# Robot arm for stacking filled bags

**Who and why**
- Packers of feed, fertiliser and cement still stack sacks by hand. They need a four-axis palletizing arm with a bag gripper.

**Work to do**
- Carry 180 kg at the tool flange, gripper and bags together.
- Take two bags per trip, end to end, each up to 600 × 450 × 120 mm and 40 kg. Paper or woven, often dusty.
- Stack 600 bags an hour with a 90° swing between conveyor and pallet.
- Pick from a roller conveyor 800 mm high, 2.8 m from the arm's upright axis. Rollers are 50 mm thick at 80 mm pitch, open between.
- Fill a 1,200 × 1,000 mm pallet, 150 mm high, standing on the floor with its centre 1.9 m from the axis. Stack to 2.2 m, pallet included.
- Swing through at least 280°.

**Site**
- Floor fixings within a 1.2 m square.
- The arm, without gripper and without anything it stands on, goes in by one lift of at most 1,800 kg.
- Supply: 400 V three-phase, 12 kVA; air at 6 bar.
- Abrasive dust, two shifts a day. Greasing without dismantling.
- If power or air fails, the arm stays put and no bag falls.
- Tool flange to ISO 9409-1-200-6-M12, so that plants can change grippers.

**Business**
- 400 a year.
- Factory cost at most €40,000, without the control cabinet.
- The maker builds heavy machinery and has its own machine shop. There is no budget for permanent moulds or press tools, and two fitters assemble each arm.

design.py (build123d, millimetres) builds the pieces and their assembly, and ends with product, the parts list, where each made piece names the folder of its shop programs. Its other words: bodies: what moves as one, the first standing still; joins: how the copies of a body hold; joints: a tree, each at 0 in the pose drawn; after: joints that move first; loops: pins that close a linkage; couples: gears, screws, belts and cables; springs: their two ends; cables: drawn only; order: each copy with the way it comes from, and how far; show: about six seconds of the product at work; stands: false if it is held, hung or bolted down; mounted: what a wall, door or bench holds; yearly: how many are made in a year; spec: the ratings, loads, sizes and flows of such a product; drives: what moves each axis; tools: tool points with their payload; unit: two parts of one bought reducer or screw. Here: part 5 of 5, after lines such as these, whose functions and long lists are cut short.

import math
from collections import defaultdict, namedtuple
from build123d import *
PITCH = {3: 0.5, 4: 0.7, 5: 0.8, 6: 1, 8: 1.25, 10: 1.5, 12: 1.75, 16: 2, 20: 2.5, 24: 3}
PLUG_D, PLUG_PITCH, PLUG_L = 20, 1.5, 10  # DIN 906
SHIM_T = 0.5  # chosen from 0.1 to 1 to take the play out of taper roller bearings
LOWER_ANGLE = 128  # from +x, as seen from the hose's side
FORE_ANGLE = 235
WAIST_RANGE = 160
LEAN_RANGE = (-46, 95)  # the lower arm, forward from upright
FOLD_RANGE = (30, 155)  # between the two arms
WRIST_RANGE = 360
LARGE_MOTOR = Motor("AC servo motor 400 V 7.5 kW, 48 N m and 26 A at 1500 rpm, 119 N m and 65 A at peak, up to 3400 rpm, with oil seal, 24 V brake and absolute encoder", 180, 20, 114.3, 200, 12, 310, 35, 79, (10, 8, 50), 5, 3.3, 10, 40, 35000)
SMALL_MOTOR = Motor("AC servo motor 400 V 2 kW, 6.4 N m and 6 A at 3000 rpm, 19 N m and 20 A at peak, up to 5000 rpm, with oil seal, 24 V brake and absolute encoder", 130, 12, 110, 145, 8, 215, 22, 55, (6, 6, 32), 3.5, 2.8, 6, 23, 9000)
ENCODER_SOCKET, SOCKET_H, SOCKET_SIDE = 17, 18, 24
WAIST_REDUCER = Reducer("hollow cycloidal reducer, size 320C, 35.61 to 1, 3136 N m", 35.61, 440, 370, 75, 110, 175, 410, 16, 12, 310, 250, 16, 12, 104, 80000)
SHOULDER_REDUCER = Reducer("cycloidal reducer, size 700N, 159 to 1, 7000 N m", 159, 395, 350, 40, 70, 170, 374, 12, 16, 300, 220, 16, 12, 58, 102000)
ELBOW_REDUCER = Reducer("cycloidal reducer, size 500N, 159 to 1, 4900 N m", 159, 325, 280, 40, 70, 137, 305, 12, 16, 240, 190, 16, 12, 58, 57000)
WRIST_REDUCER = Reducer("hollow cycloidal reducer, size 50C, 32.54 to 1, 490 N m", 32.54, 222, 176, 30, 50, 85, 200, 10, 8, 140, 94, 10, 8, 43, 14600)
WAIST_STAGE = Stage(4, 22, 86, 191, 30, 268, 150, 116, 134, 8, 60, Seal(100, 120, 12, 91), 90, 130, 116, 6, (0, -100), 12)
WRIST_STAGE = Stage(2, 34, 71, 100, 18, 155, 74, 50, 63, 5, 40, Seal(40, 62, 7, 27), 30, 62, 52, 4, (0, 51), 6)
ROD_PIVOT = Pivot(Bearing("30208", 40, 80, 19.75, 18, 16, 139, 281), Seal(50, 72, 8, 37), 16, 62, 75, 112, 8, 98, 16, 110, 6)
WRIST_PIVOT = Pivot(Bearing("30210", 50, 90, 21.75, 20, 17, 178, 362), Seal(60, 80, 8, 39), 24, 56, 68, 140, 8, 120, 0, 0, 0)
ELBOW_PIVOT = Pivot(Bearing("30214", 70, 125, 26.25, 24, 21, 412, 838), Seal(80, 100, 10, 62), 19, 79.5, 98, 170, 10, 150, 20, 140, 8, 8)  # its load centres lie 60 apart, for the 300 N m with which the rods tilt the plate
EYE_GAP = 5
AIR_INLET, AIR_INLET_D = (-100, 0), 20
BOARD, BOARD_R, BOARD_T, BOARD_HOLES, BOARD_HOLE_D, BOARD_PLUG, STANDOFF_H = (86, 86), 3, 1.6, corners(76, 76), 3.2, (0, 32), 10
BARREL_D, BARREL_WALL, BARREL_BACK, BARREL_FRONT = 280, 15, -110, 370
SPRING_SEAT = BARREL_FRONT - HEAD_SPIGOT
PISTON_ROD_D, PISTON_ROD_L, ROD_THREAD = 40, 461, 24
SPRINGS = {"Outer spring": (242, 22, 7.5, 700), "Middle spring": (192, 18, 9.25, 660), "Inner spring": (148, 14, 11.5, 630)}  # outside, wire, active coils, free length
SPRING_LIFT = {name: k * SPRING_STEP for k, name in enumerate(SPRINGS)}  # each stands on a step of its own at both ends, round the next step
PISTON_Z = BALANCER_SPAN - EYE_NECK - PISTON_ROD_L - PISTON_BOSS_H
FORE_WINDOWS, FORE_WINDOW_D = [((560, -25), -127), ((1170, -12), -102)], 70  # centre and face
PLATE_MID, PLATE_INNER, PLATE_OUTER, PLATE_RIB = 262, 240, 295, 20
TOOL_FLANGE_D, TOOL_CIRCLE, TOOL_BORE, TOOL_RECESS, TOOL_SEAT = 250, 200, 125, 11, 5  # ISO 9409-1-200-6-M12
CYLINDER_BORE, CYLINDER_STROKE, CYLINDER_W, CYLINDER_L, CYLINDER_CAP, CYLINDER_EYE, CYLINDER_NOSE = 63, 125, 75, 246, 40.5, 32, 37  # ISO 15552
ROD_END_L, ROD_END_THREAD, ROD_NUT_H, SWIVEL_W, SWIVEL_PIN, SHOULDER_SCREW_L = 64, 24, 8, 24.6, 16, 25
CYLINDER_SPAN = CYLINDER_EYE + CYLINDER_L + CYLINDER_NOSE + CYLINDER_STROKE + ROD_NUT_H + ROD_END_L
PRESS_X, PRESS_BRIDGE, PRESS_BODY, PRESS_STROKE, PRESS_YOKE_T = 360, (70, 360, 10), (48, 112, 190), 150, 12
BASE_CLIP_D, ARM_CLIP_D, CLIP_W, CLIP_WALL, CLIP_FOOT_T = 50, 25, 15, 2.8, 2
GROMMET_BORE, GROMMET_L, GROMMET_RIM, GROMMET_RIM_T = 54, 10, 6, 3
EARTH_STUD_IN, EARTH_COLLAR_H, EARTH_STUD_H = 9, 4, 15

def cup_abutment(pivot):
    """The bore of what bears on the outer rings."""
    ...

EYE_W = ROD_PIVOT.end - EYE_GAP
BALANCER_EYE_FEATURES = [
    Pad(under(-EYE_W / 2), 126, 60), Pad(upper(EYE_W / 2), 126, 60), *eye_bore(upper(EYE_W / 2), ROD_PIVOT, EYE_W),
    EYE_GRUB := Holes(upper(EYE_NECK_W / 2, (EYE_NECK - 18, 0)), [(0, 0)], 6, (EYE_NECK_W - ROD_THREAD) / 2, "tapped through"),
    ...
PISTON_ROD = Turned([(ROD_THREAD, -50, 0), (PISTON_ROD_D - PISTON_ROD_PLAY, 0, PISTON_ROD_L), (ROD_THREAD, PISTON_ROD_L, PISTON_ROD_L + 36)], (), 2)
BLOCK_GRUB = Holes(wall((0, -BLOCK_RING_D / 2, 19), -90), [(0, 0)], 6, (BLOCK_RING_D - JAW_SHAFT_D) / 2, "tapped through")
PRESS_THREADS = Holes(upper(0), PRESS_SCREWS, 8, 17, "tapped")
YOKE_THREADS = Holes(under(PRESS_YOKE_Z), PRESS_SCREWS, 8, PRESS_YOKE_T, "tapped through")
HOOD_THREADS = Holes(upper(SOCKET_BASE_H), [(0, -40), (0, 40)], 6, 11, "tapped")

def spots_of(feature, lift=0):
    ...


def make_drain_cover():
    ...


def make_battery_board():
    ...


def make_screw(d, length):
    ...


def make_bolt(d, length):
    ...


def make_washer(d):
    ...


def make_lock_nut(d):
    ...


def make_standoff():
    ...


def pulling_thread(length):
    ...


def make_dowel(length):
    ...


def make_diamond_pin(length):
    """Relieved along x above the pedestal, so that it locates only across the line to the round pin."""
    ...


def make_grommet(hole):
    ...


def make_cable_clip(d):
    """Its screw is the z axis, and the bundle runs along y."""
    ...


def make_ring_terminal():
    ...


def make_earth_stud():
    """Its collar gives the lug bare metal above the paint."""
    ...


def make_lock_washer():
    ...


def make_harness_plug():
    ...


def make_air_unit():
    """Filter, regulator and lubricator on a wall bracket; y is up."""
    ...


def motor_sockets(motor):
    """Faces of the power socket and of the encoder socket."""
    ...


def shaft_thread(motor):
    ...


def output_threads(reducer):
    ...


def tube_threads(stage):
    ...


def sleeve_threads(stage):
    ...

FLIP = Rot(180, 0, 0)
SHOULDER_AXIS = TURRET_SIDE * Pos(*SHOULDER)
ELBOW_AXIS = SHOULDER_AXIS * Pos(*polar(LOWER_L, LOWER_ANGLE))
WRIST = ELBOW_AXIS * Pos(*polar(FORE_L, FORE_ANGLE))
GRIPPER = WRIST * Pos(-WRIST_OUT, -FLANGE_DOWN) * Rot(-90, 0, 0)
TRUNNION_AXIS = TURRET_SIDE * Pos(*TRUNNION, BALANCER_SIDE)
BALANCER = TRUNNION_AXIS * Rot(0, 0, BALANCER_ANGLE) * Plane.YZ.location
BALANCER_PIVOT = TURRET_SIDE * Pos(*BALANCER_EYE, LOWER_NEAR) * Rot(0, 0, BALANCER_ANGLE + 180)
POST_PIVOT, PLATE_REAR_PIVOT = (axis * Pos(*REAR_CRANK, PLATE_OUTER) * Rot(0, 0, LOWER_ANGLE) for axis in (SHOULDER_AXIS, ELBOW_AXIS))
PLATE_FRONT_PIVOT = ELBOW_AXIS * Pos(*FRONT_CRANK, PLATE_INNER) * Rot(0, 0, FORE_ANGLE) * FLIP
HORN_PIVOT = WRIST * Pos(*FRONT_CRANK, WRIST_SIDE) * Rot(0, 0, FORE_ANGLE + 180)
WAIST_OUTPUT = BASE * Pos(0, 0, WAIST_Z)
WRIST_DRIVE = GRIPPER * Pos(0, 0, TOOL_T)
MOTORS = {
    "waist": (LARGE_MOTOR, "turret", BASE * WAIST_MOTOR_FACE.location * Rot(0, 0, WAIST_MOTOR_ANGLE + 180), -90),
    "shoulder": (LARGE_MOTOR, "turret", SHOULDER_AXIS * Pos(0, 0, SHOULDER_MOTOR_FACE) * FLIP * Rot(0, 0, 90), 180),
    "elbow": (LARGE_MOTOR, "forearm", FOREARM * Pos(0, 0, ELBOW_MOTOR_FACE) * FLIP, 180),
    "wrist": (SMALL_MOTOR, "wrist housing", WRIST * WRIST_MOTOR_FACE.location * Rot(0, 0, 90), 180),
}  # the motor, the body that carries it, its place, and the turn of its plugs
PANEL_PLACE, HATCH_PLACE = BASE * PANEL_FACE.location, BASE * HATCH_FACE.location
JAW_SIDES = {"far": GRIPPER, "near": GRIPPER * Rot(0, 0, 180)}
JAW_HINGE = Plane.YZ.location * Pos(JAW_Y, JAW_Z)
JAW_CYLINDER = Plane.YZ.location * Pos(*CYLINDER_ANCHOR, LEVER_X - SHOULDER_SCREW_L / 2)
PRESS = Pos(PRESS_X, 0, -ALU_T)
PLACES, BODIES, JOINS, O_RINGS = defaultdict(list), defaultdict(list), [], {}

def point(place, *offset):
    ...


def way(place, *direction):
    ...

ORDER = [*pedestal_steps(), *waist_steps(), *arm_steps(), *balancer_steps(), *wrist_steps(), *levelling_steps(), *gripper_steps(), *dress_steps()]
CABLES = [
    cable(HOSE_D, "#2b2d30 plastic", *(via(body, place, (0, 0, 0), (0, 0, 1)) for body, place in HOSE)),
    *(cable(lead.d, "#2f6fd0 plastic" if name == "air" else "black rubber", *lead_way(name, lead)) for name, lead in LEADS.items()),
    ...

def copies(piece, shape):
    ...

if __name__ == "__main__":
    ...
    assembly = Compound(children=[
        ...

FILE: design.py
        *copies("Standoff", make_standoff()),  # Standoff
        *copies("Battery board", make_battery_board()),  # Battery board
        *copies("Cable clip 25", make_cable_clip(25)),  # Cable clip 25
        *copies("Grommet 70", make_grommet(FORE_WINDOW_D)),  # Grommet 70
        *copies("Grommet 90", make_grommet(WAIST_STAGE.tube_bore)),  # Grommet 90
        *copies("Earth stud", make_earth_stud()),  # Earth stud
        *copies("Ring terminal", make_ring_terminal()),  # Ring terminal
        *copies("Drain cover", make_drain_cover()),  # Drain cover
        *copies("Harness plug", make_harness_plug()),  # Harness plug
        *copies("Signal plug", make_harness_plug()),  # Signal plug
        *copies("Air unit", make_air_unit()),  # Air unit
        *copies("Bolt M16x30", make_bolt(16, 30)),  # Bolt M16x30
        *copies("Bolt M16x110", make_bolt(16, 110)),  # Bolt M16x110
        *copies("Bolt M20x60", make_bolt(20, 60)),  # Bolt M20x60
        *copies("Bolt M20x140", make_bolt(20, 140)),  # Bolt M20x140
        *copies("Dowel 12x40", make_dowel(40)),  # Dowel 12x40
        *copies("Dowel 12x60", make_dowel(60)),  # Dowel 12x60
        *copies("Diamond pin", make_diamond_pin(60)),  # Diamond pin
        *copies("Lock washer", make_lock_washer()),  # Lock washer
        *copies("Lock nut M4", make_lock_nut(4)),  # Lock nut M4
        *copies("Lock nut M6", make_lock_nut(6)),  # Lock nut M6
        *copies("Lock nut M8", make_lock_nut(8)),  # Lock nut M8
        *copies("Lock nut M24", make_lock_nut(24)),  # Lock nut M24
        *copies("Screw M3x6", make_screw(3, 6)),  # Screw M3x6
        *copies("Screw M3x8", make_screw(3, 8)),  # Screw M3x8
        *copies("Screw M4x16", make_screw(4, 16)),  # Screw M4x16
        *copies("Screw M5x12", make_screw(5, 12)),  # Screw M5x12
        *copies("Screw M5x25", make_screw(5, 25)),  # Screw M5x25
        *copies("Screw M6x12", make_screw(6, 12)),  # Screw M6x12
        *copies("Screw M6x16", make_screw(6, 16)),  # Screw M6x16
        *copies("Screw M6x20", make_screw(6, 20)),  # Screw M6x20
        *copies("Screw M6x25", make_screw(6, 25)),  # Screw M6x25
        *copies("Screw M8x16", make_screw(8, 16)),  # Screw M8x16
        *copies("Screw M8x25", make_screw(8, 25)),  # Screw M8x25
        *copies("Screw M8x35", make_screw(8, 35)),  # Screw M8x35
        *copies("Screw M8x80", make_screw(8, 80)),  # Screw M8x80
        *copies("Screw M10x30", make_screw(10, 30)),  # Screw M10x30
        *copies("Screw M10x35", make_screw(10, 35)),  # Screw M10x35
        *copies("Screw M10x40", make_screw(10, 40)),  # Screw M10x40
        *copies("Screw M10x60", make_screw(10, 60)),  # Screw M10x60
        *copies("Screw M12x40", make_screw(12, 40)),  # Screw M12x40
        *copies("Screw M12x45", make_screw(12, 45)),  # Screw M12x45
        *copies("Screw M12x50", make_screw(12, 50)),  # Screw M12x50
        *copies("Screw M16x60", make_screw(16, 60)),  # Screw M16x60
        *copies("Screw M16x65", make_screw(16, 65)),  # Screw M16x65
        *copies("Washer M10", make_washer(10)),  # Washer M10
        *copies("Washer M12", make_washer(12)),  # Washer M12
        *copies("Washer M16", make_washer(16)),  # Washer M16
        *copies("Washer M20", make_washer(20)),  # Washer M20
    ])

CREAM, WHITE, BLACK = "#e9e7b9 paint", "#e6eeee paint", "#1e2226 paint"
IRON, DUCTILE, CAST_ALU, ALU = "cast iron", "ductile iron", "aluminium A356", "aluminium 6061-T6"
S235, S355, C45, CRMO, GEAR_STEEL, STAINLESS = "mild steel S235", "structural steel S355", "steel C45", "alloy steel 42CrMo4", "case-hardening steel 16MnCr5", "stainless steel 304"
MADE = [
    (S235, WHITE, ["Pedestal foot", "Pedestal leg", "Pedestal rail", "Rear rail", "Top plate", "Wrist cover"]),
    (IRON, CREAM, ["Base", "Balancer bracket"]),
    (IRON, "blackened steel", ["Piston"]),
    (DUCTILE, CREAM, ["Turret", "Rod post", "Balancer eye"]),
    (CAST_ALU, CREAM, ["Lower arm", "Forearm", "Elbow plate", "Rear rod", "Wrist housing"]),  # heat-treated to T6 before machining
    (S235, "#9a9ea0 paint", ["Connector panel"]),
    (S235, BLACK, ["Battery cover", "Drain cover", "Arm cover", "Barrel lid"]),
    (S355, CREAM, ["Front rod tube", "Front rod eye", "Balancer barrel", "Barrel head", "Trunnion"]),
    (GEAR_STEEL, "ground steel", ["Waist gear", "Waist pinion", "Wrist gear", "Wrist pinion"]),
    (CRMO, "bright steel", ["Rod pin", "Balancer pin", "Elbow pin", "Wrist shaft", "Piston rod"]),
    (C45, "bright steel", ["Rod spacer", "Rod washer", "Elbow spacer", "Elbow cup spacer", "Elbow washer", "Wrist spacer", "Waist pinion washer", "Wrist pinion washer", "Waist cable tube", "Wrist cable tube", "Tool flange", "Centring ring", "Jaw shaft"]),
    (ALU, BLACK, ["Rod cap", "Elbow cap", "Wrist cap"]),
    (ALU, CREAM, ["Head cover"]),
    (ALU, "aluminium", ["Adapter plate", "Spine", "End beam", "Bridge", "Bearing pad", "Cylinder lug", "Jaw lever", "Jaw bar"]),
    (STAINLESS, "stainless steel", ["Tine", "Hold down plate"]),
    ("spring steel", "blackened steel", list(SPRINGS)),  # 54SiCr6, peened and preset to bear 880 MPa, with ground ends, the middle one wound left-handed
    ("FR4", "green plastic", ["Battery board"]),
]


def thread(d, pitch, start, end, male=False):
    return {"male": male, "d": d, "pitch": pitch, "from": start, "to": end}


def tapped(*patterns):
    return [thread(holes.d, PITCH[holes.d], point(spot), point(spot, 0, 0, -holes.depth)) for holes in patterns for spot in spots_of(holes)]


def bought(name, material, finish, grams, threads=()):
    return {"bought": name, "material": material, "finish": finish, "grams": round(grams, 1), **({"threads": list(threads)} if threads else {})}

def all_pieces():
    pieces = {name: {"folder": name.lower().replace(" ", "_"), "material": material, "finish": finish} for material, finish, names in MADE for name in names}
    pieces["Horn cap"] = {**pieces["Rod cap"], "finish": CREAM}
    pieces["Piston rod"]["threads"] = [thread(ROD_THREAD, PITCH[ROD_THREAD], [0, 0, low], [0, 0, high], True) for _, low, high in PISTON_ROD.outer[::2]]
    pieces["Balancer eye"]["threads"] = tapped(EYE_THREAD)
    for name in PLACES:
        kind, _, size = name.rpartition(" ")
        if standard := {"Screw": "ISO4762", "Bolt": "ISO4017", "Washer": "ISO7089", "Lock nut": "ISO10511"}.get(kind):
            pieces[name] = {"bought": f"{standard} {size}"}
    for size, motor in (("Large", LARGE_MOTOR), ("Small", SMALL_MOTOR)):
        power, signal = (thread(d, 1, point(face.location), point(face.location, 0, 0, -12), True) for d, face in zip((motor.socket, ENCODER_SOCKET), motor_sockets(motor)))
        pieces |= {
            f"{size} motor stator": bought(motor.name, "aluminium, steel and copper", BLACK, 0.62 * motor.grams, [power]),
            f"{size} motor rotor": bought(motor.name, "steel", "bright steel", 0.24 * motor.grams, tapped(shaft_thread(motor))),
            f"{size} motor brake": bought(motor.name, "steel", BLACK, 0.12 * motor.grams),
            f"{size} motor encoder": bought(motor.name, "aluminium", BLACK, 0.02 * motor.grams, [signal]),
            f"{size} key": bought("parallel key DIN6885 A {} x {} x {}, steel C45".format(*motor.key), C45, "bright steel", math.prod(motor.key) * 0.0075),
        }
    for name, reducer, stage in (("Waist", WAIST_REDUCER, WAIST_STAGE), ("Shoulder", SHOULDER_REDUCER, None), ("Elbow", ELBOW_REDUCER, None), ("Wrist", WRIST_REDUCER, WRIST_STAGE)):
        pieces |= {
            f"{name} reducer case": bought(reducer.name, "steel", CREAM, 0.22 * reducer.grams),
            f"{name} reducer carrier": bought(reducer.name, "steel", "blackened steel", (0.68 if stage else 0.77) * reducer.grams, tapped(output_threads(reducer), *([tube_threads(stage)] if stage else []))),
            f"{name} reducer sleeve" if stage else f"{name} input gear": bought(reducer.name, "steel", "ground steel", 0.05 * reducer.grams if stage else 1350, tapped(sleeve_threads(stage)) if stage else ()),
        }
    for bore, cord in O_RINGS.items():
        pieces[f"O ring {bore}"] = {"bought": f"ORING {bore}x{cord}", "material": "rubber NBR"}
    for d, amps, grams in ((23, 30, 140), (40, 70, 480)):
        pieces[f"Motor plug M{d}"] = bought(f"keyed M{d} angled plug, 630 V {amps} A", "zinc", "nickel", grams, [thread(d, 1, [0, 0, 0], [0, 0, -10])])
    for d in (FORE_WINDOW_D, WAIST_STAGE.tube_bore):
        pieces[f"Grommet {d}"] = bought(f"push-in cable grommet for a {d} mm hole", "rubber NBR", "black rubber", 0.012 * (d**2 - GROMMET_BORE**2) + 6)
    for d in (BASE_CLIP_D, ARM_CLIP_D):
        pieces[f"Cable clip {d}"] = bought(f"lined steel cable clip for a bundle of {d} mm, M6", "zinc steel", "zinc steel", 0.7 * d)
    for pivot in (ROD_PIVOT, WRIST_PIVOT, ELBOW_PIVOT):
        size = pivot.bearing
        pieces[f"Shim {size.od}"] = bought(f"bearing shim ring {cup_abutment(pivot):g} x {size.od} x {SHIM_T}, steel", "steel", "bright steel", 0.006 * SHIM_T * (size.od**2 - cup_abutment(pivot) ** 2))
        for part, grams in (("outer", size.outer_grams), ("inner", size.inner_grams)):
            pieces[f"Bearing {size.name} {part} ring"] = bought(f"single-row taper roller bearing {size.name} to ISO 355, {size.bore} x {size.od} x {size.width}", "bearing steel 100Cr6", "ground steel", grams)
    for seal in (ROD_PIVOT.seal, WRIST_PIVOT.seal, ELBOW_PIVOT.seal, WAIST_STAGE.seal, WRIST_STAGE.seal):
        pieces[f"Seal {seal.shaft}x{seal.od}"] = bought(f"rotary shaft seal {seal.shaft} x {seal.od} x {seal.width}, type A, nbr", "rubber", "black rubber", seal.grams)
    jaw_cylinder, guided, block = "ISO 15552 air cylinder 63 x 125 with rear swivel eye, speed controllers with pilot check valves, and reed switches, 1870 N at 6 bar", "guided air cylinder 32 x 150 with push-in fittings and reed switches, 483 N at 6 bar", "pillow block ball bearing unit for a 25 mm shaft, cast housing P205"
    return pieces | {
        "Dowel 12x60": bought("hardened dowel pin 12 m6 x 60 with pulling thread, steel, ISO 8735", "hardened steel, 60 HRC", "ground steel", 50, tapped(pulling_thread(60))),
        "Dowel 12x40": bought("hardened dowel pin 12 m6 x 40 with pulling thread, steel, ISO 8735", "hardened steel, 60 HRC", "ground steel", 33, tapped(pulling_thread(40))),
        "Diamond pin": bought("hardened diamond locating pin 12 m6 x 60, steel", "hardened steel, 60 HRC", "ground steel", 44),
        "Spring pin": bought("coiled spring pin ISO 8748 8 x 50", "spring steel", "blackened steel", 11),
        "Set screw": {"bought": "ISO4026 M6x6"},
        "Shoulder screw": bought("shoulder screw 16 x 25, M12, ISO 7379, 12.9", "steel", "blackened steel", 92, [thread(12, 1.75, [0, 0, 0], [0, 0, -18], True)]),
        "Standoff": bought("brass hexagon spacer 10 long, tapped M3 right through", "brass", "brass", 1.8, [thread(3, 0.5, [0, 0, 0], [0, 0, STANDOFF_H])]),
        "Grease nipple": bought("cone-head grease nipple M10x1, DIN 71412", "zinc steel", "zinc steel", 6, [thread(10, 1, [0, 0, 0], [0, 0, -5.5], True)]),
        "Drain plug": bought("taper plug DIN 906 M10x1", S235, "zinc steel", 4, [thread(10, 1, [0, 0, 2], [0, 0, -6], True)]),
        "Plug M20": bought("taper plug DIN 906 M20x1.5", S235, "zinc steel", 21, [thread(PLUG_D, PLUG_PITCH, [0, 0, 0], [0, 0, -PLUG_L], True)]),
        "Encoder plug": bought("keyed M17 angled signal plug, 17 poles, 60 V 3.6 A", "zinc", "nickel", 70, [thread(ENCODER_SOCKET, 1, [0, 0, 0], [0, 0, -10])]),
        "Rod bush": bought("flanged sintered bush 40 x 50 x 40, flange 60 x 5", "sintered bronze SINT-A50, oil-soaked", "bronze", 215),
        "Stop pad": bought("polyurethane block buffer 80 x 50 x 45, 95 Shore A, bonded to a 4 mm steel plate", "steel plate under polyurethane", "#e3dca6 plastic", 300),
        "Hose clamp": bought("conduit holder with locking lid and gripping rib, for 60 mm corrugated hose", "PA6", "#8c9094 plastic", 110),
        "Ring terminal": bought("tubular copper cable lug for 6 mm2 and an M6 stud", "copper, tinned", "tin", 2),
        "Earth stud": bought("brass earthing stud M6 with hexagon collar", "brass", "brass", 10, [thread(6, 1, [0, 0, 0], [0, 0, -EARTH_STUD_IN], True), thread(6, 1, [0, 0, EARTH_COLLAR_H], [0, 0, EARTH_STUD_H], True)]),
        "Lock washer": bought("serrated lock washer DIN 6798 A 6.4", "spring steel", "zinc steel", 0.4),
        "Rod nut": {"bought": "ISO4035 M16x1.5"},
        "Harness socket": bought("heavy-duty connector 16B, bulkhead housing with coding pins, 6 poles 1000 V 70 A, 6 poles 16 A and earth", "aluminium", "#a4a8ab paint", 320, tapped(HOOD_THREADS)),
        "Harness plug": bought("heavy-duty connector 16B, screw-locked hood with gland and coding pins, 6 poles 1000 V 70 A, 6 poles 16 A and earth", "aluminium", "#a4a8ab paint", 440),
        "Signal socket": bought("heavy-duty connector 16B, bulkhead housing with keyed insert, 72 poles 250 V 10 A", "aluminium", "#a4a8ab paint", 260, tapped(HOOD_THREADS)),
        "Signal plug": bought("heavy-duty connector 16B, screw-locked hood with gland and keyed insert, 72 poles 250 V 10 A", "aluminium", "#a4a8ab paint", 380),
        "Air inlet": bought("push-in bulkhead union M20x1.5 for 10 mm tube", "brass", "nickel", 55, [thread(AIR_INLET_D, 1.5, [0, 0, 0], [0, 0, -24], True)]),
        "Air inlet nut": bought("hex lock nut M20x1.5, 24 across flats, 3 high", "brass", "nickel", 5, [thread(AIR_INLET_D, 1.5, [0, 0, 0], [0, 0, 3])]),
        "Air unit": bought("air service unit G3/8 with shut-off valve, gauge and wall bracket, 10 bar", "aluminium", "#3a3f44 paint", 900),
        "Pillow block": bought(block, IRON, "#2a5ca8 paint", 715),
        "Pillow block ring": bought(block, "bearing steel 100Cr6", "bright steel", 86, tapped(BLOCK_GRUB)),
        "Jaw cylinder": bought(jaw_cylinder, "aluminium", "anodised aluminium", 2000),
        "Jaw piston": bought(jaw_cylinder, "chromed steel C45", "chrome", 800, [thread(16, 1.5, [CYLINDER_SPAN - ROD_END_L - ROD_NUT_H, 0, 0], [CYLINDER_SPAN - ROD_END_L + ROD_END_THREAD, 0, 0], True)]),
        "Rod end": bought("piston rod eye 16, tapped M16x1.5", "steel", "zinc steel", 210, [thread(16, 1.5, [-ROD_END_L, 0, 0], [ROD_END_THREAD + 4 - ROD_END_L, 0, 0])]),
        "Guided cylinder": bought(guided, "aluminium", "anodised aluminium", 2150, tapped(PRESS_THREADS)),
        "Guided yoke": bought(guided, "steel", "chrome", 1250, tapped(YOKE_THREADS)),
        "Valve block": bought("valve block, 4 solenoid valves 5/2 with two coils, 24 V DC 3 W, two regulator plates, silencers, push-in ports, M12 sockets", "aluminium", "#2f4f7f plastic", 1100),
    }


def hinge(name, on, moves, place, travel=None):
    return {"name": name, "type": "hinge", "on": on, "moves": moves, "at": point(place), "axis": way(place), **({"range": travel} if travel else {})}


def slide(name, on, moves, place, travel=None):
    return {**hinge(name, on, moves, place, travel), "type": "slide"}


def loop(first, second, place):
    return {"between": [first, second], "at": point(place), "axis": way(place)}


LEAN, FOLD = LOWER_ANGLE - 90, 180 - FORE_ANGLE + LOWER_ANGLE
EYE_MIDDLE = Pos(0, 0, EYE_GAP + EYE_W / 2)
SHUT = {"far jaw": -CYLINDER_STROKE, "near jaw": -CYLINDER_STROKE}
PRESSED = {"rear hold-down": 50, "front hold-down": 50}  # onto a bag 140 thick

product = {
    "name": "Four-axis bag palletizer",
    "yearly": 400,
    "pieces": all_pieces(),
    "bodies": dict(BODIES),
    "joins": JOINS,  # screws without a lock nut also get threadlocker, and covers and caps liquid gasket
    "joints": [
        hinge("waist", "base", "turret", WAIST_OUTPUT * Pos(0, 0, WAIST_REDUCER.flange_from), [-WAIST_RANGE, WAIST_RANGE]),
        hinge("shoulder", "turret", "lower arm", SHOULDER_AXIS, [lean - LEAN for lean in LEAN_RANGE]) | {"after": {"elbow": 2, "wrist": 90}},  # the two arms limit each other, and the long gripper stands crosswise under a raised forearm
        hinge("elbow", "lower arm", "forearm", ELBOW_AXIS * FLIP, [fold - FOLD for fold in FOLD_RANGE]) | {"after": {"shoulder": 12, "wrist": 90}},  # the controller also keeps the forearm within +15 and -110 degrees of level
        hinge("wrist pivot", "forearm", "wrist housing", WRIST),
        hinge("wrist", "wrist housing", "gripper", WRIST_DRIVE * Pos(0, 0, WRIST_REDUCER.flange_from), [-WRIST_RANGE, WRIST_RANGE]),
        hinge("plate pivot", "lower arm", "elbow plate", ELBOW_AXIS * Pos(0, 0, PLATE_MID)),
        hinge("rear rod pivot", "turret", "rear rod", POST_PIVOT * EYE_MIDDLE),
        hinge("front rod pivot", "elbow plate", "front rod", PLATE_FRONT_PIVOT * EYE_MIDDLE),
        hinge("trunnion", "turret", "barrel", TRUNNION_AXIS),
        slide("balancer stroke", "barrel", "piston", BALANCER * Pos(0, 0, BARREL_FRONT)),
        hinge("waist gear", "turret", "waist gear", WAIST_OUTPUT * Pos(0, 0, WAIST_STAGE.z)),
        hinge("wrist gear", "wrist housing", "wrist gear", WRIST_DRIVE * Pos(0, 0, WRIST_STAGE.z)),
        *(hinge(f"{axis} rotor", body, f"{axis} rotor", place) for axis, (_, body, place, _) in MOTORS.items()),
        *(joint for name, side in JAW_SIDES.items() for joint in (
            hinge(f"{name} jaw shaft", "gripper", f"{name} jaw", side * JAW_HINGE),
            hinge(f"{name} cylinder eye", "gripper", f"{name} cylinder", side * JAW_CYLINDER),
            slide(f"{name} jaw", f"{name} cylinder", f"{name} piston", side * JAW_CYLINDER * Plane.YZ.offset(CYLINDER_L).location, [-CYLINDER_STROKE, 0]))),
        *(slide(name, "gripper", name, side * PRESS * FLIP, [0, PRESS_STROKE]) for name, side in zip(PRESSED, JAW_SIDES.values())),
    ],
    "loops": [
        loop("rear rod", "elbow plate", PLATE_REAR_PIVOT * EYE_MIDDLE),
        loop("front rod", "wrist housing", HORN_PIVOT * EYE_MIDDLE),
        loop("piston", "lower arm", BALANCER_PIVOT * EYE_MIDDLE),
        *(loop(f"{name} piston", f"{name} jaw", side * JAW_CYLINDER * Pos(CYLINDER_SPAN, 0)) for name, side in JAW_SIDES.items()),
    ],
    "couples": [
        {"follows": "waist gear", "drive": "waist", "ratio": WAIST_REDUCER.ratio, "between": ["Waist reducer sleeve-1", "Waist reducer carrier-1"], "unit": True},
        {"follows": "waist rotor", "drive": "waist gear", "ratio": -WAIST_STAGE.gear_teeth / WAIST_STAGE.pinion_teeth, "between": ["Waist pinion-1", "Waist gear-1"]},
        {"follows": "shoulder rotor", "drive": "shoulder", "ratio": -SHOULDER_REDUCER.ratio, "between": ["Shoulder input gear-1", "Shoulder reducer carrier-1"], "unit": True},
        {"follows": "elbow rotor", "drive": "elbow", "ratio": -ELBOW_REDUCER.ratio, "between": ["Elbow input gear-1", "Elbow reducer carrier-1"], "unit": True},
        {"follows": "wrist gear", "drive": "wrist", "ratio": -WRIST_REDUCER.ratio, "between": ["Wrist reducer sleeve-1", "Wrist reducer carrier-1"], "unit": True},
        {"follows": "wrist rotor", "drive": "wrist gear", "ratio": -WRIST_STAGE.gear_teeth / WRIST_STAGE.pinion_teeth, "between": ["Wrist pinion-1", "Wrist gear-1"]},
    ],
    # Motor torque (48 and 119 N m, 6.4 and 19 N m) x ratio x 0.85, and no more than the reducer's own rating, to which the controller limits acceleration.
    # Speeds are top speeds, reached for a moment in a move: over 1500 rpm a large motor's lasting torque falls as its speed rises. The wrist's is its reducer's 50 rpm.
    # With 180 kg on the flange the balancer leaves 6.5 kN m at most for the shoulder to hold, and the elbow holds 4.0 kN m.
    # The jaws pull shut at 6 bar; the hold-downs are regulated to 1.5 bar, so that they cannot force them open.
    "drives": [
        {"joint": "waist", "by": ["Large motor stator-1", "Large motor rotor-1"], "rated": 3136, "peak": 7840, "speed": 130, "brake": True},
        {"joint": "shoulder", "by": ["Large motor stator-3", "Large motor rotor-3"], "rated": 6480, "peak": 16000, "speed": 120, "brake": True},
        {"joint": "elbow", "by": ["Large motor stator-2", "Large motor rotor-2"], "rated": 4900, "peak": 12250, "speed": 125, "brake": True},
        {"joint": "wrist", "by": ["Small motor stator-1", "Small motor rotor-1"], "rated": 370, "peak": 1090, "speed": 300, "brake": True},
        *({"joint": name, "by": [f"Jaw cylinder-{k}", f"Jaw piston-{k}"], "rated": 1680, "peak": 1870, "speed": 400} for k, name in enumerate(SHUT, 1)),
        *({"joint": name, "by": [f"Guided cylinder-{k}", f"Guided yoke-{k}"], "rated": 97, "peak": 120, "speed": 400} for k, name in enumerate(PRESSED, 1)),
    ],
    "tools": [{"on": "Tool flange-1", "at": point(GRIPPER), "payload_kg": 180}],  # gripper and bag together
    "springs": [{"copy": f"{name}-1", "from": ["barrel", point(BALANCER, 0, 0, SPRING_SEAT - lift)], "to": ["piston", point(BALANCER, 0, 0, PISTON_Z + lift)]} for name, lift in SPRING_LIFT.items()],
    # The controller stands in its own cabinet (380 to 480 V three-phase, 12 kVA over a cycle, behind a 40 A breaker); its two-channel stop circuit cuts all four servo stages and drops the brakes.
    # Motor power: servo stages 1 to 3 (400 V, 26 A, 65 A for 3 s) by 70 A contacts, 6 mm2 cores and 70 A plugs; stage 4 (6 A, 20 A peak) by 1.5 mm2 cores and a 30 A plug.
    # Waist and shoulder share the first power connector, elbow and wrist the second; the two are coded differently.
    # Earth: a core in each power cable to the motor's frame, and a 6 mm2 lead to a stud of its own on the base.
    # Brakes: 24 V from the cabinet's brake outputs, 1 A each, on two cores of the same cables.
    # Encoders and thermistors: 5 V, 0.2 A each from the servo stages, by the signal connector and one cable to each encoder plug.
    # Encoder backup: 3.6 V, 0.4 mA from the fused battery board to the signal connector, and on through the encoder cables.
    # Gripper: 24 V, 1 A from the cabinet's I/O board, by the signal connector to the valve block, which also gathers the cylinders' reed switches.
    # Air: 6 bar from the service unit, by the bulkhead union to the valve block, and two tubes to each cylinder.
    "cables": CABLES,
    "order": ORDER,
    "show": [
        {"move": {"shoulder": 14, "elbow": 6}, "seconds": 0.8},
        {"move": SHUT | PRESSED, "seconds": 0.5},
        {"move": {"shoulder": -14, "elbow": 8}, "seconds": 0.9},
        {"move": {"waist": 90, "wrist": -90, "shoulder": -4, "elbow": 22}, "seconds": 1.8},
        {"move": {"shoulder": 24, "elbow": 26}, "seconds": 0.9},
        {"move": dict.fromkeys(SHUT | PRESSED, 0), "seconds": 0.5},
        {"move": {"shoulder": 0, "elbow": 20}, "seconds": 0.7},
        {"move": {"waist": 0, "wrist": 0, "shoulder": 0, "elbow": 0}, "seconds": 1.6},
    ],
    "stands": False,
    "mounted": [f"Pedestal foot-{k}" for k in range(1, 5)],  # by four M20 floor anchors each
    "spec": {
        "grams": 2_200_000,  # 1,600 kg of arm, and an estimate of 520 kg for the pedestal and 80 kg for the gripper
        "volts": 400,
        "watts": 12000,  # 12 kVA at the cabinet
        "mates": [["Tool flange-1", f"PCD {TOOL_CIRCLE}"]],
        "flows": [{"of": "air", "bar": 6, "in": point(PANEL_PLACE, *AIR_INLET, 20), "out": point(PANEL_PLACE, *AIR_INLET, -18), "bore": 7}],  # the union alone; the air goes on through the tubes among the cables
    },
}
